We want a benchtop circular seam welder in the catalogue: a small positioner that turns round work under a torch. Small fabrication shops and training workshops would buy it. They weld flanges and bungs to tube by hand now, and the seams vary. A foot starts the cycle: torch down, one turn plus a settable overlap, torch up. Buyers bring their own torch and welding source. Plan on 300 a year at a middle price. We're a small machine builder. Our mills are too small for anything long, and there's money for one or two modest tools at most.

Work weighs up to 10 kg and is gripped on 5 to 70 mm. Seams go up to 200 mm across and 200 mm above the table. We need 0.5 to 15 rpm, with 10 N m left at full speed because people hold a wire brush to the seam. Torch and hose weigh 1.5 kg, and torch bodies are 18 to 35 mm. The torch must lift at least 60 mm clear and have fine adjustment of 20 mm each way, sideways and in height, to about half a millimetre. Someone will lower it onto a part by mistake, and that mustn't bend anything. The turning work carries 180 A of welding return.

It stands loose on a bench, no more than 1 m long and 1.35 m high at its tallest setting, and under 50 kg so two people can lift it. There's a 230 V socket and shop air at 5 bar. The emergency stop has to take a 200 N slap. After a stop, or if power or air fails, table and torch stay where they are. Expect spatter everywhere and filler rods poked into any opening.

**Design reasoning**

## What the seam asks for

A 200 mm seam at 0.5 rpm runs at π × 200 × 0.5 = 314 mm/min. A 20 mm tube at 15 rpm runs at 942 mm/min. Turning 10 N m at 15 rpm takes 10 × 1.57 = 16 W, so torque matters and power does not.

The worst structural load is the torch landing on the work. With a 32 mm cylinder at 5 bar that is 804 mm² × 0.5 = 402 N, plus about 48 N of moving weight: 450 N. With the arm along the bed and the thickest torch it acts 175 mm to the side of the column's middle, so it twists the torch support with 450 × 0.175 = 79 N m. On a seam of 100 mm radius it tilts the spindle with 45 N m.

## Choices weighed

| Question | Option | Verdict |
|---|---|---|
| Frame | Welded steel, faces milled | An 880 mm frame is too long for our mills |
| | **T-slot profile** | Sawn, with no long milling; its slots also guide the settings |
| Table drive | 1.2 N m stepper, direct | A factor of eight short |
| | Belt, 10:1, 16-tooth pulley of 5 mm pitch | Large pulley is 160 × 5 / π = 255 mm; the case is 120 wide inside |
| | **Worm, 40:1** | Fits and resists being turned back |
| Torch lift | Motor and screw | A second driver, and a brake if the screw is fast |
| | **Air cylinder** | Uses the shop air |
| Welding return | Through the bearings | Current pits the rollers |
| | Cable on the work | Winds up with every turn |
| | **Ring and brushes** | Endless turning |
| Fine adjustment | Dovetail and 1 mm screw | Finer, but 20 turns for 20 mm and fitted ways |
| | **Rack on a round bar** | 20 mm in 0.37 turn; coarser |

## Bed, column and reach

Two 80 × 40 rails lie flat between four legs. The column is one 80 × 40 profile, 820 long, on a cross beam. Two M8 screws reach 19 mm into its cores, and brackets brace the foot.

The pedestal slides along the bed on long slot nuts. With the arm pointing along the bed, this sets the seam radius, up to 273 mm from the chuck axis to the thickest torch. The lift slides on the column in the same way. Four M6 screws at an assumed 3 kN each and friction of 0.15 hold 1.8 kN against the cylinder's 402 N. The twist of 79 N m adds 79 / (4 × 0.093) = 212 N at each screw; even straight on top of the push's 101 N, that is 313 N of the 450 N each holds. When they are slack, two sprung screws give about 100 N of friction against the lift's 60 N, so it does not drop.

At the top of its range, with the torch down, the clamp's axis is 299 mm above the chuck face. A 200 mm high seam leaves 99 mm for the torch below it.

## Turning the work

The chuck is a bought 160 mm three-jaw scroll chuck. Two 30 × 55 taper roller bearings carry the spindle. Their cups' middles are 41 mm apart, so 45 N m loads each with about 1.1 kN. A nut sets their play.

The motor should give about 0.65 N m at 600 rpm. Through 40:1 at 55 % that is 14 N m. The driver is set to 1.9 A, so the motor stalls at 0.82 × 40 × 0.55 = 18 N m, the reducer's limit. The reducer hangs on the spindle, and a torque arm on a pin stops it turning, so it needs no alignment. A sensor reads one notch per turn; the controller counts steps for the overlap.

## Keeping 180 A out of the bearings

A laminate disc and four sleeves insulate the chuck flange from the spindle. A bronze ring under the flange runs on two copper-graphite brushes rated at 95 A each, 190 A together. Each spring is pressed 14 mm at about 1.35 N/mm, or 19 N. With friction of 0.2 at 63 mm radius, the brushes cost 2 × 19 × 0.2 × 0.063 = 0.5 N m. Two screws release the holder, which slides out sideways with the chuck in place. A lid covers the insulated screws against spatter.

## Lifting and trimming the torch

The cylinder lifts 691 mm² × 0.5 = 345 N against about 50 N. The bore is larger than the weight needs, and the price is the 402 N downward push. Throttles slow both directions. Two nuts on a rod set the lower stop and close inside a guard tube. Raised, the yoke stays 25 mm below the cylinder mount, which leaves room for a finger.

Each trim is a 22 mm bar with an inlaid rack and a 17-tooth pinion of module 1. If the cross rack alone kept its bar from turning, 79 N m at about 10 mm would load it with 7.9 kN. A 25 mm post therefore slides in a lined bush 52 mm from the bar, where the same moment makes 1.5 kN. A disc spring gives the height trim 0.4 N m of drag against the 0.22 N m of the hanging torch.

## How the pieces are made

| Pieces | Material | Process and what it asks |
|---|---|---|
| Rails, legs, beam, column | 6063-T6 | Stock extrusion, sawn; beam drilled, legs and column tapped in their ends |
| Slot and slide bars | 6061-T6 | Nut profile, sawn and tapped |
| Base plate, mount, yoke | 6061-T6 | Laser-cut plate, drilled and tapped |
| Cheeks, deck, slide plate, saddle | 6061-T6 | Milled both sides; edge threads in a jig |
| Trim housings | A356 | Investment cast with rounded junctions, then bored and broached; our two tools |
| Spindle, bearing housing, flange | C45 | Turned; spindle seats ground |
| Bars, racks, pinions | C45 | Ground bar, toothed square bar, hobbed |
| Insulators, brush holder, torch jaws | Phenolic laminate | Turned or milled |
| Contact ring, pinion bushes | Phosphor bronze | Laser-cut; turned |
| Guards, box chassis, cover | DC01 | Laser-cut, bent where needed, powder coated |
| Arm hub, link, clamp, knobs | 6061-T6 | Turned or milled |

Chuck, reducer, motor, bearings, rail, cylinder, valve, power supply, driver and pedal are bought.

## Control, cables and air

The box holds a 24 V, 150 W supply, the stepper driver and one board. Its vents are 0.8 mm wide and keep out a filler rod of 1 mm, which slots of 1.5 mm would let in. There are 78 of them, with about the opening of 40 wider ones; the box's heat has to be tested. The five sockets have two to six pins, no two alike, so nothing can be misplugged. The pedal has a 2 m cable to reach the floor. Motor and sensor cables lie behind the bed with slack for the pedestal.

A closed-centre valve shuts both cylinder ports when its coils drop out. The stop button cuts motor power, the weld start and both coils.

## Assembly and service

Slot nuts go into the bed's profiles before it closes. The pedestal is built on the bench, from bearings to drive to walls, then bolted down; brushes, flange and chuck follow. The lift slides on from the column's open top, then the trims, arm, air set and box. Earth continuity and the stop are tested last.

## Check against the brief

| Target | Verdict |
|---|---|
| 1 m long | Met: 906 mm over the feet |
| 1.35 m high | Met: about 1.21 m with the lift at its top |
| Under 50 kg | Met by estimate: 42 kg |
| Grip 5 to 70 mm | Met: 4 to 80 mm |
| Seams 200 across, 200 high | Met: torch up to 273 mm from the chuck axis; 99 mm free below the clamp's axis |
| 10 kg work, 1.5 kg torch | To be tested |
| 0.5 to 15 rpm, 10 N m | 14 N m estimated; torque and smoothness at 0.5 rpm to be tested |
| Torch lift 60 mm | Met: 75 mm |
| Trim 20 mm each way | Met: 25 sideways, 50 down and 40 up |
| Setting to 0.5 mm | To be tested: 1.3 mm at the knob's rim |
| Torch bodies 18 to 35 mm | Met: a round liner would fit one size only, so two laminate vee jaws are glued into the 38 mm seat. Closed, they fit 17 mm; with vees of 120° the thickest torch opens the cap by (35 − 17) / sin 60° = 21 mm. The studs stand 28 mm out of the closed cap, which leaves 7 mm for the nuts. The thickest torch sits 10 mm further out than the thinnest |
| Torch lowered onto work | To be tested, above all the single carriage, under 79 N m and rather more with the arm swung obliquely forward |
| 180 A return | To be tested: the brushes are rated for 190 A, but braids and terminal may heat |
| 230 V, 5 bar | Met: the supply takes 230 V at 1.7 A behind a 3.15 A fuse; 5 bar lift 345 N against about 50 N |
| 200 N on the stop | Cover to be tested. On the box's front, 350 mm left of the middle, a push on the stop would slide the left feet, with about half the weight, at about 0.3 × 21 × 9.81 × 840 / 770 = 67 N, or start to tip the loose machine at an estimated 150 N if its feet grip. So the stop faces up on the box, 39 mm inside the left feet's middles and 17 mm inside the front ones', and a slap straight down does neither. Slanted by 30° it pushes sideways with 100 N and down with 173 N; the left feet then slide at about 0.3 × 21 × 9.81 × 840 / 801 + 0.3 × 173 = 117 N, and tipping starts no lower than 150 × 256 / 296 = 130 N. With the pedestal at its right end its roughly 21 kg stand 185 mm further right than drawn, so the left feet carry only about 16 kg and slide at about 0.3 × 16 × 9.81 × 840 / 801 + 0.3 × 173 = 101 N. That leaves no margin over the 100 N, so the steel feet still need rubber pads |
| Everything holds after a stop or failure | To be tested; without power only worm friction holds the table, and trapped air may creep. If either moves, the motor needs a brake or the cylinder a rod lock |
| Spatter and rods | Vents of 0.8 mm keep out rods from 1 mm up; lid and guards fitted, to be tested |
| Foot-started cycle with overlap | Pedal, index sensor and overlap control fitted; sequence to be tested |
| Short mills, two tools | Met if the nut profile is a stock section: no milled piece over 220 mm; two casting tools |
| Middle price, 300 a year | Not costed; parts, castings and the hours on our own machines have to be worked out for 300 a year |

One more weak spot stays open. The cross trim sets the seam radius directly only with the arm swung toward the front or back and the torch level with the chuck axis along the bed. With the pedestal at its left end and the trim in the middle, that suits seams up to about 106 mm across with the thinnest torch; larger ones are set by sliding the pedestal, or finely with the arm swung further out. At 200 mm across that torch then stands 43 mm left of the axis and 90 mm in front, and 25 mm of trim still change the radius by at least 100 − √(43² + 65²) = 22 mm. Buyers have yet to be asked whether they will swing the arm for this; if not, the cross trim must be turned to run along the bed.

A descending torch can trap a hand against the work: the throttles slow it, but nothing guards it, so safety for hands is missed. A second regulator must cut the lowering pressure to what just brings the torch down. It has to let the air back out when the torch rises, and to sit clear of the swung arm and the moving tubes; its type and place have to be worked out. The push left on a hand, also after a stop, has to be measured.

The model that follows doesn't have this regulator yet. That holds up its release, because people could be hurt.

design.py (build123d, millimetres) builds the pieces and their assembly, and ends with product, the parts list, where each made piece names the folder of its shop programs. Its other words: bodies: what moves as one, the first standing still; joins: how the copies of a body hold; joints: a tree, each at 0 in the pose drawn; flexible: thin and springy; stops: copies that meet at the end of a range; couples: gears, screws, belts and cables; springs: their two ends; cables: drawn only; order: each copy with the way it comes from, and how far; show: about six seconds of the product at work; carries: the load of its use; yearly: how many are made in a year; spec: the ratings, loads, sizes and flows of such a product; drives: what moves each axis; tools: tool points with their payload; unit: two parts of one bought reducer or screw. Part 1 of 4:

FILE: design.py
"""Benchtop circular seam welder: a chuck turns the work under a torch that an air cylinder lowers from a column."""

import math

from build123d import *


# Standards
PITCH = {3: 0.5, 4: 0.7, 5: 0.8, 6: 1, 8: 1.25, 10: 1.5, 12: 1.75}  # ISO coarse threads
TAP_DRILL = {3: 2.5, 4: 3.3, 5: 4.2, 6: 5, 8: 6.8, 10: 8.5, 12: 10.2}
CLEAR = {3: 3.4, 4: 4.5, 5: 5.5, 6: 6.6, 8: 9, 10: 11}
HEAD_SINK = {3: (6, 3.3), 5: (10, 5.5), 6: (11, 6.5), 8: (14, 8.5)}  # counterbores for ISO 4762 heads
PORT_D, PORT_PITCH = 9.73, 0.907  # G1/8
EDGE = 0.5  # broken edges and lead-ins
PEG_GRIP = 0.08  # the ribs on plastic pegs and the coils of spring pins are drawn as so much oversize
WASHER_T, LOCK_WASHER_T, NUT_T, THIN_NUT_T, TERMINAL_T = 1.6, 0.9, 6.8, 4, 1.6  # ISO 7089 M8 and ISO 7093 M6, DIN 127 M4, ISO 4032 M8, ISO 4035 M8, ring terminal

# T-slot profile, 40 series, slot 8
CELL, CELL_R, CORE_D, CORNER_VOID, CORNER_VOID_AT = 40, 4, 6.8, 5.5, 15
SLOT_W, SLOT_LIP, SLOT_DEEP, SLOT_ROOM, SLOT_FLOOR = 8.2, 4.5, 12.2, 20.4, 11.6
SLOT_BAR_SPAN, SLOT_BAR_END, SLOT_BAR_TONGUE = 150, 7, 4

# Bed
BED_Z, BED_D, RAIL_L, LEG_L, CAP_T = 152, 200, 800, 105, 3
END_RAIL_L = BED_D - 2 * CELL
LEG_X, LEG_Y = (RAIL_L + CELL) / 2, (BED_D - CELL) / 2
FOOT_D, FOOT_H, FOOT_NECK, FOOT_TOP, LEG_THREAD = 66, 15, 24, 74, 35
BRACKET_L, BRACKET_W, BRACKET_T = 40, 30, 5

# Column
COLUMN_X, COLUMN_L, BEAM_L = -143, 820, 220
COLUMN_Y = BEAM_L - BED_D / 2 - CELL  # its front face
COLUMN_Z = BED_Z + CELL
BEAM_SINK = 14

# Pedestal; x counts from the spindle
SPINDLE_X = 120
BASE_LEFT, BASE_RIGHT, BASE_FRONT, BASE_T = -70, 95, -90, 12
BASE_BOLTS = [(x, y) for y in (-LEG_Y, LEG_Y) for x in (BASE_LEFT + SLOT_BAR_END, BASE_LEFT + SLOT_BAR_END + SLOT_BAR_SPAN)]
CASE_LEFT, CASE_W, CASE_FRONT, CASE_BACK = -41, 120, -48, 114  # the room between the cheeks
CASE_RIGHT, CASE_X = CASE_LEFT + CASE_W, CASE_LEFT + CASE_W / 2
CHEEK_T, CHEEK_H, CHEEK_R = 12, 138, 14
CHEEK_Z = BED_Z + BASE_T
CHEEK_YS = (CASE_FRONT - CHEEK_T / 2, CASE_BACK + CHEEK_T / 2)
CHEEK_SCREW_XS = (CASE_X - 41, CASE_X + 41)
DECK_T, DECK_BEVEL, DECK_Z = 12, 2.5, 284  # its underside
DECK_TOP = DECK_Z + DECK_T
GUARD_T, GUARD_H, GUARD_SCREW_ZS = 1.5, 124, (25, 105)  # heights count from the base plate
RELIEF_Y, RELIEF_Z, RELIEF_HOLE, RELIEF_FLATS, SENSOR_CABLE = 94, 108, 8, 7.3, 3.8
GLAND_X, GLAND_Z, GLAND_D, GLAND_PITCH = -20, 78, 12, 1.5
CASE_EARTH = (-24, 60)

# Spindle and bearings; heights count from the deck's top
NECK_D, NECK_H, NECK_SPIGOT_D, NECK_DROP, NECK_PCD, NECK_CLOCK, NECK_THREAD = 92, 40, 64, 30, 78, 30, 15
BEARING_BORE, BEARING_OD, BEARING_T, BEARING_CUP = 30, 55, 17, 13  # ISO 355 32006
UPPER_CUP_Z, LOWER_CUP_Z, CUP_SHOULDER_D = 13, -15, 48
SEAL_BORE, SEAL_OD, SEAL_W = 55, 70, 8  # DIN 3760; the upper cone passes through it
CONE_SHOULDER_D, CONE_SHOULDER_L = 40, 2
HEAD_D, HEAD_T, HEAD_TOP, HEAD_PCD, HEAD_THREAD = 70, 15, 56, 54, 10
LOCKNUT_D, LOCKNUT_T, LOCKNUT_PITCH = 45, 7, 1.5  # DIN 981 KM6
TAB_WASHER_D, TAB_WASHER_T, TAB_W, TAB_R, TAB_SLOT_W, TAB_SLOT_R = 38, 1.25, 5, 12.5, 5.2, 12  # DIN 5406 MB6, and its slot
GREASE_RING_T, SUPPORT_D, SUPPORT_T = 0.3, 42, 2.5  # Nilos ring and DIN 988 support washer
SUPPORT_Z = LOWER_CUP_Z - BEARING_T - GREASE_RING_T
TAB_SLOT_Z = SUPPORT_Z - SUPPORT_T + 1
THREAD_TOP, THREAD_END = -35.5, -45
JOURNAL_D, SLIDING_JOURNAL_D = BEARING_BORE + 0.01, BEARING_BORE - 0.02  # k6 under the upper cone, g6 under the lower one, which the nut sets
THREAD_RELIEF, JOURNAL_RELIEF = (27.5, 2.5), (29, 2)  # diameter and width
WAIST = (LOWER_CUP_Z + 1, UPPER_CUP_Z)  # the journal is relieved between the cones
INDEX_D, INDEX_T, INDEX_BORE, INDEX_FLAT_W = 50, 10, 20, 6
INDEX_NOTCH_W, INDEX_NOTCH_DEEP = 26, 12  # over two sensor faces wide and three ranges deep, IEC 60947-5-2
INDEX_Z = THREAD_END - INDEX_T / 2
STUB_D, STUB_THREAD, KEY_W, KEY_L, KEY_DEEP, KEY_Z = 14, 12, 5, 25, 3, -80  # DIN 6885 key
SENSOR_D, SENSOR_L, SENSOR_GAP, SENSOR_BRACKET_Y = 12, 45, 2, 48
SENSOR_BRACKET_W, SENSOR_BRACKET_T, SENSOR_BRACKET_FOOT = 28, 2, 26
SENSOR_DROP = -INDEX_Z - DECK_T
SENSOR_SCREWS = [(-7, 18), (7, 18)]

# Worm reducer 030 and NEMA 23 motor
REDUCER_Z, REDUCER_RATIO, WORM_X, WORM_SCREW_AT = 204, 40, 30, 12
REDUCER_W, REDUCER_HUB, REDUCER_SPIGOT, REDUCER_PCD, REDUCER_FLANGE_Y = 58, 63, 55, 65, 55
MOTOR_S, MOTOR_L, MOTOR_HOLES, MOTOR_PILOT, MOTOR_FLANGE, MOTOR_SHAFT = 56.4, 56, 47.14, 38.1, 5, 8
ARM_T, ARM_REACH, ARM_PIN_D, ARM_PIN_L, ARM_PIN_SEAT, ARM_PIN_DRILL, ARM_PIN_DEEP = 3, 66, 8, 20, 7.98, 7.8, 8

# Chuck flange and welding return
FLANGE_D, FLANGE_T, FLANGE_Z, SKIRT_H = 172, 12, 353, 4.5
DISC_D, DISC_T = 76, 3
FLANGE_RECESS = DECK_TOP + HEAD_TOP + DISC_T - FLANGE_Z
SLEEVE_D, SLEEVE_BORE, SLEEVE_L, SLEEVE_HEAD_D, SLEEVE_HEAD_T, SLEEVE_SINK_D, SLEEVE_SEAT = 9, 6.2, 6.5, 19.5, 2, 20, 6
LARGE_WASHER_D, FLANGE_SPRING_D, FLANGE_SPRING_T = 18, 14, 1.5  # ISO 7093 and DIN 6796 M6; 5 N m on a screw give 4 kN, or 21 MPa on the laminate
LID_D, LID_T = 84, 0.8
RING_D, RING_BORE, RING_T, RING_PCD = 148, 78, 5, 92
BRUSH_D, BRUSH_L, BRUSH_TRACK, BRUSH_ANGLES = 20, 22, 63, (30, 60)
BRUSHES = [(BRUSH_TRACK * math.cos(math.radians(a)), BRUSH_TRACK * math.sin(math.radians(a))) for a in BRUSH_ANGLES]
HOLDER_W, HOLDER_H, HOLDER_FOOT, HOLDER_FLOOR, HOLDER_BACK = 28, 49, 16, 12, 98
HOLDER_CORNERS = [(62, HOLDER_BACK), (10, HOLDER_BACK)]
HOLDER_SCREWS = [(58, 72), HOLDER_CORNERS[1]]  # both stand clear of the flange
HOLDER_SINK_D, HOLDER_SEAT = 19, 8  # for the same large washers
BRAID_D, BRAID_Z, BRAID_SLOT_W, BRAID_SLOT_Z, BRAID_HEADINGS = 5, 35, 7, 28, (60, 170)
RETURN_AT, RETURN_POCKET, RETURN_POCKET_DEEP = (36, HOLDER_BACK), (22, 13.2), 9  # the pocket keeps the terminal's head from turning, and off the deck
BRAID_LUG_L, BRAID_LUG_T, BRAID_LUG_D, BRAID_LUG_ANGLES = 28, 2, 8, (-30, -150)  # clamped between nuts, so no laminate lies in the contact's grip
SPRING_D, SPRING_WIRE, SPRING_FREE, SPRING_COILS = 14, 1.1, 32, 5
SPRING_Z = DECK_TOP + HOLDER_FLOOR
SPRING_L = FLANGE_Z - RING_T - BRUSH_L - SPRING_Z

# Three-jaw scroll chuck 160, DIN 6350 register
CHUCK_D, CHUCK_H, CHUCK_BORE, CHUCK_REGISTER, CHUCK_PCD, REGISTER_H = 160, 65, 40, 130, 142, 4
CHUCK_Z, CHUCK_CLOCK, CHUCK_SINK = FLANGE_Z + FLANGE_T, 75, 10
JAW_R, JAW_L, JAW_W, JAW_STEPS, JAW_DEEP, JAW_RANGE = 25, 65, 20, (22, 15, 8), 22, (-23, 15)
SCROLL_LEAD, SCROLL_RATIO, CHUCK_KEY_Z = 8, 6, 20

# Torch lift; x counts from the column's middle
SLIDE_W, SLIDE_H, SLIDE_T, SLIDE_Z = 80, 203, 12, 547
SLIDE_Y = COLUMN_Y - SLIDE_T  # its front face
SLIDE_BOLT_Z, SLIDE_BOLT_SPAN = 9, 182  # the lower pair lies under the carriage's lowest place
SLIDE_BOLTS = [(x, z) for z in (SLIDE_BOLT_Z, SLIDE_BOLT_Z + SLIDE_BOLT_SPAN) for x in (-CELL / 2, CELL / 2)]
BRAKE_Z, BRAKE_SINK = 30, (13, 7)  # two sprung screws hold the slackened lift with 100 N of friction against its 60 N
BRAKES = [(x, BRAKE_Z) for x in (-CELL / 2, CELL / 2)]
BRAKE_SPRING = (12.5, 6.2, 0.35, 0.5)  # DIN 2093 C 12.5: outside, bore, thickness, and fitted height of 0.8 free
GUIDE_L, GUIDE_W, GUIDE_H, GUIDE_PITCH, GUIDE_SINK, GUIDE_MID = 180, 20, 17.5, 60, 8.5, 96
CARRIAGE_H, CARRIAGE_W, CARRIAGE_L, CARRIAGE_HOLES, CARRIAGE_Z = 30, 44, 77.5, (32, 36), 676
STROKE, CYLINDER_Y, CYLINDER_BORE, CAP_SPIGOT, PISTON_T, EYE_L = 75, 14, 32, 5, 15, 24
CYLINDER_D, CYLINDER_L, CYLINDER_CAP, NOSE_D, NOSE_PITCH, NOSE_L, ROD_D, ROD_OUT, ROD_THREAD = 36, 138, 18, 24, 2, 14, 12, 22, 22
MOUNT_T, MOUNT_FRONT, MOUNT_SCREW_XS = 15, 24, (-30, 0, 30)
MOUNT_Z = SLIDE_Z + SLIDE_H
CYLINDER_Z = MOUNT_Z + MOUNT_T
SADDLE_W, SADDLE_T, SADDLE_Z, YOKE_T, FINGER_GAP = 48, 12, 650, 8, 25
YOKE_Z = MOUNT_Z - FINGER_GAP - YOKE_T  # raised, yoke and trim knob leave room for a finger under the mount, ISO 13854
SADDLE_Y = SLIDE_Y - CARRIAGE_H - SADDLE_T  # its front face
YOKE_FRONT, YOKE_BACK, YOKE_BORE, YOKE_SCREW_XS = 13, 35, 14.5, (-9, 9)
ROD_SCREW, ROD_PITCH, ROD_FLOAT = 10, 1.25, 0.2
ROD_SLEEVE_D, ROD_SLEEVE_HEAD_D, ROD_SLEEVE_HEAD_T, ROD_SLEEVE_FLATS, ROD_SLEEVE_TIP_D, ROD_SLEEVE_END = 13.7, 18, 6, 16, 13, 4
ROD_CLIP_D, ROD_CLIP_GROOVE, ROD_CLIP_GROOVE_W, ROD_CLIP_T = 23, 12, 1.35, 1.3  # DIN 6799
STOP_ROD, STOP_ROD_L, STOP_ROD_HOLE, STOP_NUT_T = (0, 28), 130, 7, 5.2  # from the cylinder's axis
STOP_TUBE_D, STOP_TUBE_PITCH, STOP_TUBE_BORE, STOP_TUBE_L, STOP_TUBE_IN, STOP_WELL = 16, 1, 13, 92, 6, 10
STOP_NUT_Z = CYLINDER_Z - STOP_WELL + STROKE

# Rack trims; in a housing the bar runs along z and the knob points to -y
BAR_D, BAR_PLAY, HOUSING_D, HOUSING_HALF, CAST_R = 22, 0.06, 36, 32, 2
MODULE, TEETH, GEAR_W, BACKLASH = 1, 17, 10, 0.1
RACK_W, RACK_FLOOR, RACK_LINE = 8, 6, 13
RACK_TOP = RACK_LINE + MODULE
KEYWAY, LINK_KEYWAY = (RACK_TOP + 0.4, RACK_W + 0.1), (RACK_TOP + 0.4, RACK_W + 0.4)  # reach from the axis, and width
CROSS_KEYWAY_W = RACK_W + 0.8  # the cross rack runs clear of its keyway
PINION_X = RACK_LINE + MODULE * TEETH / 2
BARREL_D, BARREL_FRONT, BARREL_BACK, BARREL_BORE = 28, 20, 13, 20
BUSH_PLAY, BUSH_NOSE_D, BUSH_Z = 0.04, 14, GEAR_W / 2 + 0.2
THRUST_D, THRUST_BORE, THRUST_T, DRAG_WASHER_D, DRAG_WASHER_T = 14, 10.2, 1.5, 17, 2
GEAR_ROOM = GEAR_W / 2 + THRUST_T
DRAG_SPRING = (16, 8.2, 0.6, 0.9)  # DIN 2093 B 16: outside, bore, thickness, and fitted height of 1.05 free
DRAG_AT = BARREL_BACK + THRUST_T + DRAG_WASHER_T
PINION_SHAFT, PINION_FLAT, PINION_TAIL, TAIL_AT, TAIL_L, TAIL_FLAT, TAIL_THREAD = 10, 4, 8, 14, 29, 3, 13
KNOB_D, KNOB_H, KNOB_R, KNOB_BORE_L, KNOB_SCREW_Z = 45, 14, 5, 11, 5
KNOB_AT = BARREL_FRONT + 0.5
LOCK_Z, LOCK_BOSS_D, LOCK_BOSS_OUT, LOCK_FLOOR, LOCK_GROOVE_W, LOCK_SCREW_L = 23, 11, 20, 8.5, 5.2, 16
LOCK_LEVER_L, LOCK_LEVER_ANGLES = 30, (30, -35)
CROSS_Z, CROSS_REACH, CROSS_FOOT_T, CROSS_FOOT_HOLE, CROSS_RANGE = 688, 58, 8, 18, (-25, 25)
CROSS_SCREWS = [(-CROSS_FOOT_HOLE, -CROSS_FOOT_HOLE), (-CROSS_FOOT_HOLE, CROSS_FOOT_HOLE), (CROSS_FOOT_HOLE, CROSS_FOOT_HOLE)]
CROSS_PIN = (CROSS_FOOT_HOLE, -CROSS_FOOT_HOLE)
CROSS_BAR, CROSS_TEETH, CROSS_RACK_SCREWS = (-32, 76), (-9, 10), (40, 54)  # ends; first and last gap; screws
UPRIGHT_X, UPRIGHT_Z, UPRIGHT_RANGE = -76, 664, (-50, 40)
UPRIGHT_BAR, UPRIGHT_RACK, UPRIGHT_TEETH, UPRIGHT_RACK_SCREWS = (-119, 95), (-72, 95), (-18, 25), (-65, 88)
LINK_AT, LINK_T, LINK_RING_D, LINK_BOSS_D, LINK_EAR, LINK_EAR_W, LINK_PINCH, LINK_SLIT, LINK_SINK = 58, 18, 38, 30, 29, 20, 23.5, 1.5, 6
POST_X, POST_Z, POST_D, POST_THREAD, POST_HOLE = -104, 653, 25, 16, 8.5
POST_PLAY, POST_BUSH_D, EAR_D, EAR_T, EAR_Z, EAR_ARM_W, EAR_KEY_HOLE = 0.15, 28, 36, 20, 9, 26, 9  # ISO 3547 bush 25 x 28 x 20
POST_PIN_D, POST_PIN_L, POST_PIN_SPAN = 4, 16, 17  # two pins at each end carry the arm's moment
LUG_D, LUG_FRONT = 26, 14
LUG = (POST_X - UPRIGHT_X, POST_Z - UPRIGHT_Z)
LINK_BOSS = (POST_X - COLUMN_X, POST_Z - CROSS_Z)
EAR = (-LINK_BOSS[0], -LINK_BOSS[1])
LINK_Y = SADDLE_Y - CROSS_REACH - LINK_AT  # its back face
POST_L = -LUG_FRONT - LINK_Y
PIN_D, PIN_L = 3, 10  # clocking pin
BAR_CAP_D, BAR_CAP_T, BAR_CAP_PEG = 27, 4, 8

# Torch arm
ARM_Z, HUB_D, HUB_L, HUB_END, HUB_SEAT, HUB_SPOT, HUB_SPOT_D = 537, 36, 30, 40, 8, 15, 19
WRIST_D, WRIST_SHANK_D, WRIST_SHANK_L, WRIST_GROOVE_AT, WRIST_GROOVE_D, WRIST_GROOVE_W, WRIST_PIVOT = 32, 16, 24, 16, 14, 6.4, 20
TONGUE_R, TONGUE_T, KNUCKLE_ROOM, KNUCKLE_BORE = 12, 10, 13, 8.2
PIVOT_WASHER_D, PIVOT_WASHER_T = 18, 2  # DIN 6796 M8, under the dome nut and the knuckle screw
CLAMP_W, CLAMP_H, CLAMP_R, TORCH_AT, CLAMP_GAP, CLAMP_END, CLAMP_STUD_Y, CLAMP_STUD_L = 60, 34, 4, 38, 2, 63, 24, 75
CLAMP_SLOT_L = 11  # the studs' open slots run on into the body
LINER_D, LINER_RIM_D, LINER_RIM_T, LINER_FITS = 38, 41, 1.8, 17  # closed, the vee jaws fit 17; a torch of 35 opens them by 21
KNUCKLE_X, KNUCKLE_SWING = UPRIGHT_X + HUB_END + WRIST_PIVOT, 78
ARM_SWING = (-195, 87.5)  # from the guide rail round to the slide plate

# Air set behind the column; places count from its plate's middle
AIR_W, AIR_H, AIR_T, AIR_Z = 76, 280, 8, 640
AIR_BOLTS = [(-CELL / 2, -130), (CELL / 2, 130)]
VALVE_AT, REGULATOR_AT = 72, -60
VALVE_SCREWS = [(9, VALVE_AT - 8), (9, VALVE_AT + 8)]
REGULATOR_SCREWS = [(-10, REGULATOR_AT + 11), (10, REGULATOR_AT + 11)]
ELBOW_RISE, ELBOW_REACH, TUBE_D = 14, 21, 6
LIFT_CABLE = 3.5  # sheathed, with cores of 0.25 mm2, one to the valve and one to the reed switch
CLIP_AT, CLIP_D, CLIP_T, CLIP_REACH = (30, -130), 2 * LIFT_CABLE, 1.2, 11.5
CLIP_SCREW = (CLIP_AT[0] - CLIP_REACH, CLIP_AT[1])

# Control box; places count from the middle of its underside
BOX_X, BOX_Y, BOX_W, BOX_D, BOX_H, BOX_FOOT_H = -321, 35, 160, 260, 118, 6
SHEET_T, SHEET_R, BOX_BROW = 1.5, 1.5, 2
COVER_EDGE = 0.3  # the cover's rim is broken on both faces and its vents outside
CHASSIS_W = BOX_W - 2 * SHEET_T
PANEL_W, PANEL_H, LIP_L, LIP_H = CHASSIS_W - 1, BOX_H - SHEET_T, 200, 20
LEDGE_W, LEDGE_D = CHASSIS_W - 2 * SHEET_R, 20  # each panel turns in at the top and is screwed to the cover
LEDGE_SCREWS = [(x, y) for y in (12 - BOX_D / 2, BOX_D / 2 - 12) for x in (-40, 40)]
COVER_SCREW_YS, COVER_SCREW_Z = (-90, 90), 12
BOX_FEET = [(x, y) for y in (-95, 55) for x in (-40, 40)]
BOX_BOLTS, BOX_SPACER_D = [(32, y - BOX_Y) for y in (CELL - LEG_Y, LEG_Y - CELL)], 18  # over two slots of the bed
HANDLE_SPAN, HANDLE_H, STRAP_W, STRAP_T, HANDLE_CAP = 128, 24, 18, 4, (22, 28, 13)
TAG_W, TAG_D, TAG_T, TAG_Y = 100, 72, 1, -55
STOP_AT, PEDAL_SOCKET_AT, PANEL_HOLE = (-60, -98), (56, 95), 16.2  # the stop stands on the cover's top, inside the line of the feet
VENT_COUNT, VENT_PITCH, VENT_L, VENT_W, VENT_Y, VENT_ZS = 39, 3, 22, 0.8, -48, (33, 59)  # too narrow for a filler rod of 1
INLET_AT, INLET_CUT = (-46, 58), (47.5, 27.5)
INDEX_SOCKET_AT, LIFT_SOCKET_AT, MOTOR_SOCKET_AT, WELD_SOCKET_AT = (-2, 58), (27, 58), (56, 58), (56, 95)
DIALS_AT, DIAL_PITCH, DIAL_HOLE, MODE_AT, MODE_HOLE = (-32, 88), 28, 7.3, (24, 88), 6.2  # on the left side
DIALS = [(DIALS_AT[0] + k * DIAL_PITCH, DIALS_AT[1]) for k in (-1, 0, 1)]
DIAL_SWEEP, TICK_COUNT, TICK_R, TICK_L, TICK_W = 300, 11, 12, 2.5, 0.3
TICK_ANGLES = [DIAL_SWEEP * (k / (TICK_COUNT - 1) - 0.5) - 90 for k in range(TICK_COUNT)]
SUPPLY_AT, SUPPLY_HOLES = (-23, -46), 78  # the two M3 threads in the base of an LRS-150
DRIVER_AT, DRIVER_HOLES = (55, -46), 112
BOX_EARTH, BOX_BOND, COVER_STUD = (-62, 116), (0, 118), (85, 80)  # studs for the mains earth and for both ends of the cover's lead
PLUG_CONTACTS = 20  # from the back of a panel to the solder cups in a plug
BOARD_AT, BOARD_W, BOARD_D, BOARD_T, STANDOFF_H = (0, 76), 140, 64, 1.6, 10
BOARD_HOLES = [(x, y) for x in (-65, 65) for y in (-27, 27)] + [(-2, 0)]
BOARD_PLUGS = {"step": (-48, -25), "stop": (0, -25), "supply": (12, -25), "driver": (34, -25), "pedal": (50, -25),
               "panel": (-64, -8), "index": (-2, 25), "lift": (27, 25), "weld": (52, 25)}

# Pedal
PEDAL_X, PEDAL_Y, PEDAL_W, PEDAL_D = -199, -194, 152, 122
TREAD_X, TREAD_W, TREAD_L, TREAD_NOSE_R, TREAD_HINGE, TREAD_SWING = 41, 52, 86, 10, (27, 24), 5

X, Y, Z = Vector(1, 0, 0), Vector(0, 1, 0), Vector(0, 0, 1)
UP, DOWN = (Align.CENTER, Align.CENTER, Align.MIN), (Align.CENTER, Align.CENTER, Align.MAX)
SIDES = (-1, 1)
CORNERS = [(sx, sy) for sy in SIDES for sx in SIDES]


# Features that many pieces share


def at(point, z_dir=Z, x_dir=None):
    """A place with its z axis, and if it matters its x axis, along the given ways."""
    return Location(Plane(origin=point, z_dir=z_dir, x_dir=x_dir))


def circle_of(diameter, count, start=0):
    turns = [math.radians(start + 360 * k / count) for k in range(count)]
    return [(diameter / 2 * math.cos(a), diameter / 2 * math.sin(a)) for a in turns]


def half_section(*corners):
    """The sketch of a turned piece, from corners (diameter, z) or (diameter, z, chamfer)."""
    spots, points = [Vector(c[0] / 2, c[1]) for c in corners], []
    for k, corner in enumerate(corners):
        if len(corner) == 3:
            points += [spots[k] + (spots[n % len(spots)] - spots[k]).normalized() * corner[2] for n in (k - 1, k + 1)]
        else:
            points.append(spots[k])
    with BuildSketch(Plane.XZ) as section:
        with BuildLine():
            Polyline(*points, close=True)
        make_face()
    return section.sketch


def rectangle(x0, y0, x1, y1, mode=Mode.ADD):
    with Locations(((x0 + x1) / 2, (y0 + y1) / 2)):
        Rectangle(abs(x1 - x0), abs(y1 - y0), mode=mode)


def block(x0, y0, z0, x1, y1, z1, mode=Mode.ADD):
    with Locations(((x0 + x1) / 2, (y0 + y1) / 2, (z0 + z1) / 2)):
        Box(abs(x1 - x0), abs(y1 - y0), abs(z1 - z0), mode=mode)


def sink(d, depth):
    Cylinder(d / 2, depth, align=DOWN, mode=Mode.SUBTRACT)


def seat(d, depth):
    """A bore with its lead-in."""
    sink(d, depth)
    Cone(d / 2, d / 2 + EDGE, EDGE, align=DOWN, mode=Mode.SUBTRACT)


def tapped(d, depth):
    """A blind thread, drilled three pitches deeper."""
    sink(d, depth)
    sink(TAP_DRILL[d], depth + 3 * PITCH[d])


def counterbored(d, depth):
    sink(CLEAR[d], depth)
    sink(*HEAD_SINK[d])


def pin_hole():
    sink(PIN_D, PIN_L / 2 + 0.5)


def post_pin_holes():
    with GridLocations(POST_PIN_SPAN, 1, 2, 1):
        sink(POST_PIN_D, POST_PIN_L / 2 + 0.5)


# Bed and column


def profile_section(cells):
    half, centres = CELL / 2, [((k - (cells - 1) / 2) * CELL, 0) for k in range(cells)]
    floor, lip = half - SLOT_DEEP, half - SLOT_LIP
    knee = floor + (SLOT_ROOM - SLOT_FLOOR) / 2
    flank = [(SLOT_FLOOR / 2, floor), (SLOT_ROOM / 2, knee), (SLOT_ROOM / 2, lip), (SLOT_W / 2, lip), (SLOT_W / 2, half - 0.8), (SLOT_W / 2 + 0.8, half)]
    slots = [Location(c, a) for c in centres for a in (0, 180)] + [Location(centres[0], 90), Location(centres[-1], -90)]
    with BuildSketch() as section:
        RectangleRounded(cells * CELL, CELL, CELL_R)
        with Locations(*slots):
            Polygon(*flank, *[(-x, y) for x, y in flank[::-1]], align=None, mode=Mode.SUBTRACT)
        with Locations(*centres):
            Circle(CORE_D / 2, mode=Mode.SUBTRACT)
        with GridLocations((cells - 1) * CELL + 2 * CORNER_VOID_AT, 2 * CORNER_VOID_AT, 2, 2):
            RectangleRounded(CORNER_VOID, CORNER_VOID, 1.5, mode=Mode.SUBTRACT)
        if cells == 2:  # the chamber between the cores
            wall = [(7.5, -17.5), (7.5, -10.5), (12.2, -5.8), (12.2, 5.8), (7.5, 10.5), (7.5, 17.5)]
            Polygon(*wall, *[(-x, -y) for x, y in wall], align=None, mode=Mode.SUBTRACT)
    return section.sketch


def make_long_rail():
    with BuildPart() as rail:
        extrude(profile_section(2), RAIL_L)
    return rail.part


def make_end_rail():
    with BuildPart() as rail:
        extrude(profile_section(1), END_RAIL_L)
    return rail.part


def make_leg():
    with BuildPart() as leg:
        extrude(profile_section(1), LEG_L)
        with Locations(at((0, 0, 0), -Z)):
            tapped(12, LEG_THREAD)
    return leg.part


def make_cross_beam():
    with BuildPart() as beam:
        extrude(profile_section(2), BEAM_L)
        with Locations(*[at((s * CELL / 2, -CELL / 2, CELL / 2), -Y) for s in SIDES]):  # screws into the column's cores
            sink(CLEAR[8], CELL)
            sink(HEAD_SINK[8][0], BEAM_SINK)
    return beam.part


def make_column():
    with BuildPart() as column:
        extrude(profile_section(2), COLUMN_L)
        with Locations(*[at((s * CELL / 2, 0, 0), -Z) for s in SIDES]):
            sink(8, 24)
    return column.part


def make_end_cap(cells):
    with BuildPart() as cap:
        with BuildSketch():
            RectangleRounded(cells * CELL, CELL, CELL_R)
        extrude(amount=CAP_T)
        chamfer(cap.edges().group_by(Axis.Z)[-1], 0.8)
        with GridLocations(CELL, 1, cells, 1):
            Cylinder((CORE_D + PEG_GRIP) / 2, 8, align=DOWN)
    return cap.part


def make_corner_bracket():
    with BuildPart() as bracket:
        with BuildSketch(Plane.XZ):
            Polygon((0, 0), (BRACKET_L, 0), (BRACKET_L, BRACKET_T), (BRACKET_T, BRACKET_L), (0, BRACKET_L), align=None)
        extrude(amount=BRACKET_W / 2, both=True)
        block(BRACKET_T, 3 - BRACKET_W / 2, BRACKET_T, BRACKET_L, BRACKET_W / 2 - 3, BRACKET_L, Mode.SUBTRACT)
        with Locations(at((CELL / 2, 0, BRACKET_T)), at((BRACKET_T, 0, CELL / 2), X)):
            sink(CLEAR[8], BRACKET_T)
    return bracket.part


def make_levelling_foot():
    with BuildPart() as foot:
        revolve(half_section((0, 0), (FOOT_D, 0), (FOOT_D, 5, 1.5), (44, 10), (24, 12), (20, FOOT_H), (12, FOOT_H), (12, FOOT_TOP, 1), (0, FOOT_TOP)), Axis.Z)
        with BuildSketch(Plane.XY.offset(FOOT_H)):
            RegularPolygon(7, 6, major_radius=False)
        extrude(amount=FOOT_NECK - FOOT_H)
    return foot.part


def slot_nut_section(x, tongue):
    flank = [(4.35, -6.4), (6.75, -4), (6.75, 0), (3.9, 0), (3.9, tongue)]
    with BuildSketch(Plane.YZ.offset(x)) as section:
        Polygon(*flank, *[(-y, z) for y, z in flank[::-1]], align=None)
    return section.sketch


def make_slot_nut(d):
    with BuildPart() as nut:
        extrude(slot_nut_section(-8, 1.2), 22)
        with Locations((10, 0, SLOT_LIP - SLOT_DEEP + 1.75)):
            Sphere(1.75)  # the sprung ball that keeps it in an upright slot
        Hole(d / 2)
    return nut.part


def nut_bar(*holes):
    """A long slot nut: it guides the pedestal or the lift while its screws are slack."""
    with BuildPart() as bar:
        extrude(slot_nut_section(-SLOT_BAR_END, SLOT_BAR_TONGUE), holes[-1] + 2 * SLOT_BAR_END)
        with Locations(*[(x, 0) for x in holes]):
            Hole(6 / 2)
    return bar.part


def make_slot_bar():
    return nut_bar(0, SLOT_BAR_SPAN)


def make_slide_bar():
    return nut_bar(0, BRAKE_Z - SLIDE_BOLT_Z, SLIDE_BOLT_SPAN)


# Pedestal


def make_base_plate():
    with BuildPart() as plate:
        with BuildSketch() as plan:
            rectangle(BASE_LEFT, BASE_FRONT, BASE_RIGHT, BED_D / 2)
            rectangle(CASE_LEFT, 0, CASE_RIGHT, CASE_BACK + CHEEK_T + 4)  # tongue under the rear cheek
            fillet(plan.vertices(), 3)
        extrude(amount=BASE_T)
        with Locations(*BASE_BOLTS):
            Hole(CLEAR[6] / 2)
        with Locations(*[at((x, y, 0), -Z) for x in CHEEK_SCREW_XS for y in CHEEK_YS]):
            counterbored(6, BASE_T)
        with Locations((ARM_REACH, 0, BASE_T)):
            seat(ARM_PIN_SEAT, ARM_PIN_DEEP)
            sink(ARM_PIN_DRILL, ARM_PIN_DEEP + 1)
        with Locations(CASE_EARTH):
            Hole(4 / 2)
    return plate.part


def make_front_cheek():
    """Lies in its own x-y plane, the outer face up."""
    with BuildPart() as cheek:
        with BuildSketch() as outline:
            rectangle(-CASE_W / 2, 0, CASE_W / 2, CHEEK_H)
            fillet(outline.vertices().group_by(Axis.Y)[-1], CHEEK_R)
        extrude(amount=CHEEK_T)
        with Locations(*[(x - CASE_X, DECK_Z + DECK_T / 2 - CHEEK_Z, CHEEK_T) for x in CHEEK_SCREW_XS]):
            sink(CLEAR[6], CHEEK_T)
            sink(HEAD_SINK[6][0], CHEEK_T / 2)
        with Locations(*[at((x - CASE_X, 0, CHEEK_T / 2), -Y) for x in CHEEK_SCREW_XS]):
            tapped(6, 13)
        with Locations(*[at((s * CASE_W / 2, z, CHEEK_T / 2), X * s) for s in SIDES for z in GUARD_SCREW_ZS]):
            tapped(4, 10)
    return cheek.part


def make_rear_cheek():
    with BuildPart() as cheek:
        add(make_front_cheek())
        with Locations((CASE_X - GLAND_X, GLAND_Z)):
            Hole(GLAND_D / 2)
    return cheek.part


def make_deck():
    with BuildPart() as deck:
        block(CASE_LEFT, CASE_FRONT, 0, CASE_RIGHT, CASE_BACK, DECK_T)
        chamfer(deck.edges().filter_by(Axis.Y).group_by(Axis.Z)[-1], DECK_BEVEL)
        with Locations((0, 0, DECK_T)):
            seat(NECK_SPIGOT_D, DECK_T)
        with Locations(*circle_of(NECK_PCD, 4, NECK_CLOCK)):
            Hole(CLEAR[6] / 2)
        with Locations(*HOLDER_SCREWS):
            Hole(6 / 2)
        with Locations(*[(x, SENSOR_BRACKET_Y + y) for x, y in SENSOR_SCREWS]):
            Hole(4 / 2)
        with Locations(*[at((x, y, DECK_T / 2), way) for x in CHEEK_SCREW_XS for y, way in ((CASE_FRONT, -Y), (CASE_BACK, Y))]):
            tapped(6, 13)
    return deck.part


def make_right_guard():
    with BuildPart() as guard:
        with BuildSketch() as outline:
            rectangle(CASE_FRONT - CHEEK_T, 0.5, CASE_BACK + CHEEK_T, GUARD_H)
            fillet(outline.vertices(), 2)
            with Locations(*[(y, z) for y in CHEEK_YS for z in GUARD_SCREW_ZS]):
                Circle(CLEAR[4] / 2, mode=Mode.SUBTRACT)
        extrude(amount=GUARD_T)
    return guard.part


def make_left_guard():
    with BuildPart() as guard:
        add(make_right_guard())
        with BuildSketch(), Locations((RELIEF_Y, RELIEF_Z)):
            Circle(RELIEF_HOLE / 2)
            Rectangle(2 * RELIEF_HOLE, RELIEF_FLATS, mode=Mode.INTERSECT)
        extrude(amount=GUARD_T, mode=Mode.SUBTRACT)
    return guard.part


def make_bearing_housing():
    spigot, cup_seat, seal_floor = NECK_SPIGOT_D - 0.05, BEARING_OD - 0.04, NECK_H - SEAL_W - 0.5  # cup seats P7
    with BuildPart() as housing:
        revolve(half_section((cup_seat, -NECK_DROP, 1), (spigot, -NECK_DROP, 1), (spigot, 0), (NECK_D, 0, EDGE), (NECK_D, NECK_H, 1), (SEAL_OD, NECK_H, EDGE), (SEAL_OD, seal_floor),
                             (cup_seat, seal_floor, 1), (cup_seat, UPPER_CUP_Z), (CUP_SHOULDER_D, UPPER_CUP_Z), (CUP_SHOULDER_D, LOWER_CUP_Z), (cup_seat, LOWER_CUP_Z)), Axis.Z)
        with Locations(*[at((x, y, 0), -Z) for x, y in circle_of(NECK_PCD, 4, NECK_CLOCK)]):
            tapped(6, NECK_THREAD)
    return housing.part


def make_spindle():
    collar, stub = INDEX_BORE - 0.04, STUB_D - 0.03
    upper, shoulder = UPPER_CUP_Z + BEARING_T, REDUCER_Z + REDUCER_HUB / 2 - DECK_TOP
    end, low, high = shoulder - REDUCER_HUB + 1, THREAD_TOP + THREAD_RELIEF[1], upper - JOURNAL_RELIEF[1]
    with BuildPart() as spindle:
        revolve(half_section((0, end), (stub, end, 1), (stub, shoulder), (collar, shoulder, EDGE), (collar, THREAD_END), (BEARING_BORE, THREAD_END, 1.2), (BEARING_BORE, THREAD_TOP),
                             (THREAD_RELIEF[0], THREAD_TOP), (THREAD_RELIEF[0], low), (SLIDING_JOURNAL_D, low), (SLIDING_JOURNAL_D, WAIST[0]), (JOURNAL_RELIEF[0], WAIST[0]),
                             (JOURNAL_RELIEF[0], WAIST[1]), (JOURNAL_D, WAIST[1]), (JOURNAL_D, high), (JOURNAL_RELIEF[0], high), (JOURNAL_RELIEF[0], upper),
                             (CONE_SHOULDER_D, upper), (CONE_SHOULDER_D, upper + CONE_SHOULDER_L), (SEAL_BORE, upper + CONE_SHOULDER_L, 1.5),
                             (SEAL_BORE, HEAD_TOP - HEAD_T), (HEAD_D - 0.04, HEAD_TOP - HEAD_T, EDGE), (HEAD_D - 0.04, HEAD_TOP, EDGE), (0, HEAD_TOP)), Axis.Z)
        with Locations(*[(x, y, HEAD_TOP) for x, y in circle_of(HEAD_PCD, 4)]):
            tapped(6, HEAD_THREAD)
        with Locations(at((0, 0, end), -Z)):
            tapped(6, STUB_THREAD)
        with BuildSketch(Plane.YZ.offset(STUB_D / 2 - KEY_DEEP)):
            with Locations((0, KEY_Z)):
                SlotOverall(KEY_L, KEY_W, rotation=90)
        extrude(amount=KEY_DEEP, mode=Mode.SUBTRACT)
        with BuildSketch(Plane.YZ.offset(TAB_SLOT_R)):
            SlotCenterPoint((0, THREAD_END), (0, TAB_SLOT_Z), TAB_SLOT_W)
        extrude(amount=BEARING_BORE / 2, mode=Mode.SUBTRACT)
        block(INDEX_BORE / 2 - 1, -INDEX_FLAT_W, INDEX_Z - INDEX_FLAT_W / 2, INDEX_BORE / 2, INDEX_FLAT_W, INDEX_Z + INDEX_FLAT_W / 2, Mode.SUBTRACT)  # flat for the index disc's set screw
    return spindle.part


def make_index_disc():
    with BuildPart() as disc:
        revolve(half_section((INDEX_BORE, 0, EDGE), (INDEX_D, 0, EDGE), (INDEX_D, INDEX_T, EDGE), (INDEX_BORE, INDEX_T, EDGE)), Axis.Z)
        block(-INDEX_D / 2, -INDEX_NOTCH_W / 2, 0, INDEX_NOTCH_DEEP - INDEX_D / 2, INDEX_NOTCH_W / 2, INDEX_T, Mode.SUBTRACT)
        with Locations(at((INDEX_D / 2, 0, INDEX_T / 2), X)):
            sink(5, INDEX_D / 2)
    return disc.part


def make_sensor_bracket():
    """Its foot lies on z = 0; it hangs under the deck upside down."""
    t = SENSOR_BRACKET_T
    with BuildPart() as bracket:
        with BuildSketch(Plane.YZ) as section:
            rectangle(0, 0, SENSOR_BRACKET_FOOT, t)
            rectangle(0, 0, t, SENSOR_DROP + 11)
            fillet(section.vertices().sort_by_distance((0, 0))[0], 2 * t)
            fillet(section.vertices().sort_by_distance((t, t))[0], t)
        extrude(amount=SENSOR_BRACKET_W / 2, both=True)
        with Locations(*SENSOR_SCREWS):
            Hole(CLEAR[4] / 2)
        with Locations(at((0, t, SENSOR_DROP), Y)):
            sink(SENSOR_D + 0.4, t)
    return bracket.part


def make_torque_arm():
    with BuildPart() as arm:
        with BuildSketch() as plan:
            Circle(39)
            rectangle(0, -12, ARM_REACH + 9, 12)
            fillet(plan.vertices().filter_by_position(Axis.X, 1, 2 * ARM_REACH), 5)
            Circle(REDUCER_SPIGOT / 2 + 0.2, mode=Mode.SUBTRACT)
            with PolarLocations(REDUCER_PCD / 2 - 4, 4, 45):  # screw holes, open to the bore
                SlotCenterToCenter(8, CLEAR[6], mode=Mode.SUBTRACT)
            with Locations((ARM_REACH, 0)):
                SlotCenterToCenter(2, ARM_PIN_D + 0.4, mode=Mode.SUBTRACT)
        extrude(amount=ARM_T)
    return arm.part


def make_chuck_flange():
    register, top = CHUCK_REGISTER - 0.03, FLANGE_T + REGISTER_H
    with BuildPart() as flange:
        revolve(half_section((0, FLANGE_RECESS), (DISC_D, FLANGE_RECESS), (DISC_D, 0, EDGE), (RING_D + 1, 0), (RING_D + 1, -SKIRT_H, EDGE), (FLANGE_D, -SKIRT_H, 2), (FLANGE_D, FLANGE_T, 1),
                             (register, FLANGE_T), (register, top, EDGE), (0, top)), Axis.Z)
        with Locations((0, 0, top)):
            tapped(4, 8)
        with Locations(*[(x, y, top) for x, y in circle_of(HEAD_PCD, 4)]):
            Hole(SLEEVE_D / 2)
            sink(SLEEVE_SINK_D, top - SLEEVE_SEAT)
        with Locations(*circle_of(CHUCK_PCD, 3, CHUCK_CLOCK + 30)):
            Hole(8 / 2)
        with Locations(*[at((x, y, 0), -Z) for x, y in circle_of(RING_PCD, 4, 45)]):
            tapped(4, 9)
    return flange.part


def make_spatter_lid():
    """Shuts the pockets of the insulated screws against what falls through the chuck."""
    return make_washer(CLEAR[4], LID_D, LID_T)


def make_insulating_disc():
    with BuildPart() as disc:
        revolve(half_section((0, 0), (HEAD_D, 0), (HEAD_D, -DISC_T, EDGE), (DISC_D - 0.04, -DISC_T, EDGE), (DISC_D - 0.04, DISC_T, EDGE), (0, DISC_T)), Axis.Z)
        with Locations(*circle_of(HEAD_PCD, 4)):
            Hole(SLEEVE_D / 2)
    return disc.part


def make_insulating_sleeve():
    with BuildPart() as sleeve:
        revolve(half_section((SLEEVE_BORE, -SLEEVE_L), (SLEEVE_D - 0.2, -SLEEVE_L, 0.3), (SLEEVE_D - 0.2, 0), (SLEEVE_HEAD_D, 0), (SLEEVE_HEAD_D, SLEEVE_HEAD_T), (SLEEVE_BORE, SLEEVE_HEAD_T)), Axis.Z)
    return sleeve.part


def make_contact_ring():
    with BuildPart() as ring:
        Cylinder(RING_D / 2, RING_T, align=UP)
        Hole(RING_BORE / 2)
        with Locations(*[(x, y, RING_T) for x, y in circle_of(RING_PCD, 4, 45)]):
            CounterSinkHole(CLEAR[4] / 2, 9 / 2, counter_sink_angle=90)  # ISO 10642 M4
    return ring.part


def holder_foot():
    with BuildSketch() as foot:
        Polygon(BRUSHES[0], *HOLDER_CORNERS, BRUSHES[1], align=None)
        offset(amount=HOLDER_W / 2)
    return foot.sketch


def holder_tower():
    with BuildSketch() as tower:
        SlotCenterPoint((Vector(BRUSHES[0]) + Vector(BRUSHES[1])) / 2, BRUSHES[1], HOLDER_W)
    return tower.sketch


def make_brush_holder():
    """With its two screws out it slides from under the flange to the right, brushes and all."""
    with BuildPart() as holder:
        extrude(holder_foot(), HOLDER_FOOT)
        extrude(holder_tower(), HOLDER_H)
        for (x, y), heading in zip(BRUSHES, BRAID_HEADINGS):
            with Locations(Pos(x, y, HOLDER_H) * Rot(0, 0, heading)):
                seat(BRUSH_D, HOLDER_H - HOLDER_FLOOR)
                block(0, -BRAID_SLOT_W / 2, BRAID_SLOT_Z - HOLDER_H, HOLDER_W, BRAID_SLOT_W / 2, 0, Mode.SUBTRACT)
        with Locations(*[(x, y, HOLDER_FOOT) for x, y in HOLDER_SCREWS]):
            sink(CLEAR[6], HOLDER_FOOT)
            sink(HOLDER_SINK_D, HOLDER_FOOT - HOLDER_SEAT)
        with Locations(RETURN_AT):
            Hole(CLEAR[8] / 2)
        with BuildSketch(), Locations(RETURN_AT):
            SlotOverall(*RETURN_POCKET)
        extrude(amount=RETURN_POCKET_DEEP, mode=Mode.SUBTRACT)
    return holder.part


def make_brush():
    """Copper-graphite block; its braid leaves through a slot of the holder, in which it rises with 7 mm of wear."""
    with BuildPart() as brush:
        revolve(half_section((0, 0), (BRUSH_D - 0.2, 0, EDGE), (BRUSH_D - 0.2, BRUSH_L, EDGE), (0, BRUSH_L)), Axis.Z)
    return brush.part


def make_brush_spring():
    return make_washer(SPRING_D - 2 * SPRING_WIRE, SPRING_D, SPRING_L)


def make_braid_lug():
    with BuildPart() as lug:
        with BuildSketch():
            SlotCenterPoint((4, 0), (8, 0), 15)
        extrude(amount=BRAID_LUG_T)
        with Locations(at((BRAID_LUG_L, 0, BRAID_LUG_D / 2 + 0.1), X)):
            Cylinder(BRAID_LUG_D / 2, BRAID_LUG_L - 12, align=DOWN)
            sink(BRAID_D + 0.2, 12)
        Hole(8.4 / 2)
    return lug.part


def make_bearing_cup():
    with BuildPart() as cup:
        revolve(half_section((44.1, 0), (BEARING_OD, 0, 0.8), (BEARING_OD, BEARING_CUP), (51.6, BEARING_CUP)), Axis.Z)
    return cup.part


def make_bearing_cone():
    with BuildPart() as cone:  # with its crown of rollers as one ring
        revolve(half_section((BEARING_BORE, 0, EDGE), (36, 0), (36, 2.6), (45.55, 2.6), (51.55, BEARING_CUP), (43, BEARING_CUP + 1), (43, BEARING_T), (BEARING_BORE, BEARING_T, 0.8)), Axis.Z)
    return cone.part


def make_lip_seal():
    lip, heel, case = SEAL_BORE - 0.6, SEAL_BORE + 3, SEAL_OD + 0.2
    with BuildPart() as seal:
        revolve(half_section((heel, 0), (case, 0), (case, SEAL_W, 0.7), (SEAL_OD - 4, SEAL_W), (SEAL_OD - 4, 2), (heel + 2, 2), (heel + 2, 6.5), (heel, 6.5), (lip, 5.3), (lip, 4.7), (heel, 2)), Axis.Z)
    return seal.part


def make_grease_ring():
    """Lies on the back of the lower cone; its rim runs on the cup and keeps the grease in."""
    rim, t = BEARING_CUP - BEARING_T, GREASE_RING_T
    with BuildPart() as ring:
        revolve(half_section((BEARING_BORE, 0), (47, 0), (53, -2), (53, rim), (53 + 2 * t, rim), (53 + 2 * t, t - 2), (47, t), (BEARING_BORE, t)), Axis.Z)
    return ring.part


def make_tab_washer():
    with BuildPart() as washer:  # the tooth that is bent into the nut is drawn flat
        with BuildSketch():
            Circle(TAB_WASHER_D / 2)
            with PolarLocations(TAB_WASHER_D / 2 + 2, 13):
                Rectangle(7, TAB_W)
            Circle(BEARING_BORE / 2 + 0.05, mode=Mode.SUBTRACT)
            rectangle(TAB_R, -TAB_W / 2, BEARING_BORE / 2 + 1, TAB_W / 2)
        extrude(amount=TAB_WASHER_T)
    return washer.part


def make_locknut():
    with BuildPart() as nut:
        revolve(half_section((BEARING_BORE, 0), (38, 0), (LOCKNUT_D, 2), (LOCKNUT_D, LOCKNUT_T), (BEARING_BORE, LOCKNUT_T)), Axis.Z)
        with PolarLocations(LOCKNUT_D / 2, 4):
            Box(4, 5, LOCKNUT_T, align=UP, mode=Mode.SUBTRACT)
    return nut.part


def reducer_wheel_section(play):
    half = REDUCER_HUB / 2 + play
    return half_section((0, -half), (25 + play, -half), (25 + play, -8 - play), (44 + play, -8 - play), (44 + play, 8 + play), (25 + play, 8 + play), (25 + play, half), (0, half))


def make_reducer_case():
    half = REDUCER_W / 2
    with BuildPart() as case:
        Box(80, 80, REDUCER_W)
        fillet(case.edges().filter_by(Axis.Z), 10)
        Cylinder(REDUCER_SPIGOT / 2, REDUCER_HUB - 1)
        with Locations(at((WORM_X, REDUCER_FLANGE_Y, 0), Y, X)):
            Cylinder(25, 97, align=DOWN)
            Box(REDUCER_W, REDUCER_W, 9, align=DOWN)
            sink(MOTOR_PILOT + 0.05, 2)
            sink(15.1, 85)
            sink(22, 20)
            with Locations(at((0, 0, -WORM_SCREW_AT), Y)):
                sink(5, REDUCER_W / 2)  # for the key of the worm's set screw
            with GridLocations(MOTOR_HOLES, MOTOR_HOLES, 2, 2):
                sink(5, 9)
        revolve(reducer_wheel_section(0.1), Axis.Z, mode=Mode.SUBTRACT)
        with Locations(*[at((x, y, -half), -Z) for x, y in circle_of(REDUCER_PCD, 4, 45)]):
            sink(6, 11)
    return case.part


def make_reducer_wheel():
    with BuildPart() as wheel:
        revolve(reducer_wheel_section(0), Axis.Z)
        with Locations((0, 0, REDUCER_HUB / 2)):
            seat(STUB_D, REDUCER_HUB)
        block(0, -KEY_W / 2, -REDUCER_HUB / 2, STUB_D / 2 + 2.3, KEY_W / 2, REDUCER_HUB / 2, Mode.SUBTRACT)
    return wheel.part


def make_reducer_worm():
    """In the motor's frame, with a D bore for its shaft."""
    with BuildPart() as worm:
        revolve(half_section((0, 7), (20, 7), (20, 19.9), (15, 19.9), (15, 84.9), (0, 84.9)), Axis.Z)
        with Locations(at((0, 10, WORM_SCREW_AT), Y)):
            sink(4, 10)
        with BuildSketch():
            Circle(MOTOR_SHAFT / 2)
            rectangle(-4, 3.5, 4, 4, Mode.SUBTRACT)
        extrude(amount=23, mode=Mode.SUBTRACT)
    return worm.part


def make_motor():
    with BuildPart() as motor:
        Box(MOTOR_S, MOTOR_S, MOTOR_L, align=DOWN)
        chamfer(motor.edges().filter_by(Axis.Z), 3)
        Cylinder(MOTOR_PILOT / 2, 1.6, align=UP)
        with GridLocations(MOTOR_HOLES, MOTOR_HOLES, 2, 2):
            sink(5.1, MOTOR_FLANGE)
            with Locations((0, 0, -MOTOR_FLANGE)):
                Box(9.6, 9.6, MOTOR_L, align=DOWN, mode=Mode.SUBTRACT)
        revolve(half_section((0, -44.1), (36, -44.1), (36, -7.9), (MOTOR_SHAFT + 0.1, -7.9), (MOTOR_SHAFT + 0.1, 2), (0, 2)), Axis.Z, mode=Mode.SUBTRACT)
    return motor.part

def make_motor_rotor():
    with BuildPart() as rotor:
        revolve(half_section((0, -44), (35.6, -44), (35.6, -8), (MOTOR_SHAFT, -8), (MOTOR_SHAFT, 21, EDGE), (0, 21)), Axis.Z)
        block(-4, 3.5, 6, 4, 4, 21, Mode.SUBTRACT)
    return rotor.part


def make_key():
    with BuildPart() as key:
        with BuildSketch():
            SlotOverall(KEY_L, KEY_W)
        extrude(amount=KEY_W)
        chamfer(key.edges().filter_by(Plane.XY), 0.3)
    return key.part


def make_strain_relief():
    neck = RELIEF_HOLE - 0.2
    with BuildPart() as bushing:
        revolve(half_section((0, -7.2), (RELIEF_HOLE - 1.8, -7.2), (RELIEF_HOLE + 1, -1.7), (neck, -1.7), (neck, 0), (0, 0)), Axis.Z)
        Box(2 * RELIEF_HOLE, RELIEF_FLATS - 0.2, 20, mode=Mode.INTERSECT)
        with BuildSketch():
            Circle(5.5)
            Rectangle(12, RELIEF_FLATS + 2.4, mode=Mode.INTERSECT)
        extrude(amount=4.8)
        Hole(SENSOR_CABLE / 2)
    return bushing.part


def make_gland():
    with BuildPart() as gland:
        revolve(half_section((0, -8), (GLAND_D, -8), (GLAND_D, 5.5), (16.7, 5.5), (16.7, 16), (GLAND_D, 22), (0, 22)), Axis.Z)
        with BuildSketch():
            RegularPolygon(7.5, 6, major_radius=False)
        extrude(amount=3.5)
        Hole(3.1)
    return gland.part


# Chuck


def jaw_section(play):
    with BuildSketch(Plane.YZ) as section:
        rectangle(-JAW_W / 2 - play, -JAW_DEEP - play, JAW_W / 2 + play, JAW_STEPS[0])
        for s in SIDES:  # grooves for the body's tenons
            rectangle(s * (6 + play), -14 + play, s * JAW_W, -6 - play, Mode.SUBTRACT)
    return section.sketch


def scroll_section(play):
    low, high = CHUCK_KEY_Z + 10.2, CHUCK_H - JAW_DEEP - 0.1
    return half_section((60 - play, low - play), (126 + play, low - play), (126 + play, high + play), (60 - play, high + play))


def make_chuck_body():
    with BuildPart() as body:
        revolve(half_section((CHUCK_BORE, REGISTER_H + 1), (CHUCK_REGISTER, REGISTER_H + 1), (CHUCK_REGISTER, 0, EDGE), (CHUCK_D, 0, 1), (CHUCK_D, CHUCK_H, 2), (CHUCK_BORE, CHUCK_H, 1)), Axis.Z)
        revolve(scroll_section(0.08), Axis.Z, mode=Mode.SUBTRACT)
        for angle in (0, 120, 240):
            extrude(Rot(0, 0, angle) * Pos(0, 0, CHUCK_H) * jaw_section(0.05), CHUCK_D, mode=Mode.SUBTRACT)
        with Locations(*[at((x, y, CHUCK_KEY_Z), (x, y, 0)) for x, y in circle_of(CHUCK_D, 3, 60)]):
            sink(20.1, 38)
        with Locations(*[(x, y, CHUCK_H) for x, y in circle_of(CHUCK_PCD, 3, 30)]):
            sink(CLEAR[8], CHUCK_H)
            sink(13.5, CHUCK_SINK)
    return body.part


def make_chuck_scroll():
    with BuildPart() as scroll:
        revolve(scroll_section(0), Axis.Z)
    return scroll.part


def make_chuck_pinion():
    with BuildPart() as pinion:
        revolve(half_section((0, -37.9), (20, -37.9, 4), (20, -1, 1), (0, -1)), Axis.Z)
        Box(10, 10, 14, align=DOWN, mode=Mode.SUBTRACT)  # square for the chuck key
    return pinion.part


def make_chuck_jaw():
    with BuildPart() as jaw:
        extrude(jaw_section(0), JAW_L)
        for k in (1, 2):
            block(k * JAW_L / 3, -JAW_W, JAW_STEPS[k], JAW_L, JAW_W, JAW_STEPS[0], Mode.SUBTRACT)
        with BuildSketch():  # the nose, bevelled to 120 degrees
            Polygon((0, -3.4), (4, -JAW_W / 2), (JAW_L, -JAW_W / 2), (JAW_L, JAW_W / 2), (4, JAW_W / 2), (0, 3.4), align=None)
        extrude(amount=JAW_L, both=True, mode=Mode.INTERSECT)
    return jaw.part


# Torch lift


def make_slide_plate():
    with BuildPart() as plate:
        block(-SLIDE_W / 2, 0, 0, SLIDE_W / 2, SLIDE_H, SLIDE_T)
        fillet(plate.edges().filter_by(Axis.Z).group_by(Axis.Y)[0], 4)
        with Locations(*[(x, z, SLIDE_T) for x, z in SLIDE_BOLTS]):
            counterbored(6, SLIDE_T)
        with Locations(*[(x, z, SLIDE_T) for x, z in BRAKES]):
            sink(CLEAR[6], SLIDE_T)
            sink(*BRAKE_SINK)
        with Locations((0, GUIDE_MID)), GridLocations(1, GUIDE_PITCH, 1, 3):
            Hole(5 / 2)
        with Locations(*[at((x, SLIDE_H, SLIDE_T / 2), Y) for x in MOUNT_SCREW_XS]):
            tapped(5, 17)
    return plate.part


def make_cylinder_mount():
    back = COLUMN_Y - CYLINDER_Y
    with BuildPart() as mount:
        block(-SLIDE_W / 2, -MOUNT_FRONT, 0, SLIDE_W / 2, back - 0.5, MOUNT_T)
        fillet(mount.edges().filter_by(Axis.Z).group_by(Axis.Y)[0], 4)
        with Locations((0, 0, MOUNT_T)):
            sink(NOSE_D, MOUNT_T)  # tapped, so that neither nose nor nut hangs over the yoke
        with Locations((*STOP_ROD, MOUNT_T)):
            sink(STOP_ROD_HOLE, MOUNT_T)
            sink(STOP_TUBE_D - STOP_TUBE_PITCH, STOP_WELL)
            sink(STOP_TUBE_D, STOP_TUBE_IN + 2 * STOP_TUBE_PITCH)
        with Locations(*[(x, back - SLIDE_T / 2) for x in MOUNT_SCREW_XS]):
            Hole(CLEAR[5] / 2)
    return mount.part


def make_saddle():
    """Its origin lies on the cross bar's axis."""
    with BuildPart() as saddle:
        block(-SADDLE_W / 2, SADDLE_Z - CROSS_Z, 0, SADDLE_W / 2, YOKE_Z - CROSS_Z, SADDLE_T)
        with Locations((0, CARRIAGE_Z - CROSS_Z, SADDLE_T)), GridLocations(*CARRIAGE_HOLES, 2, 2):
            counterbored(5, SADDLE_T)
        with Locations(*[(-x, -y) for x, y in CROSS_SCREWS]):
            Hole(5 / 2)
        with Locations((-CROSS_PIN[0], -CROSS_PIN[1], SADDLE_T)):
            pin_hole()
        with Locations(*[at((x, YOKE_Z - CROSS_Z, SADDLE_T / 2), Y) for x in YOKE_SCREW_XS]):
            tapped(5, 11)
    return saddle.part
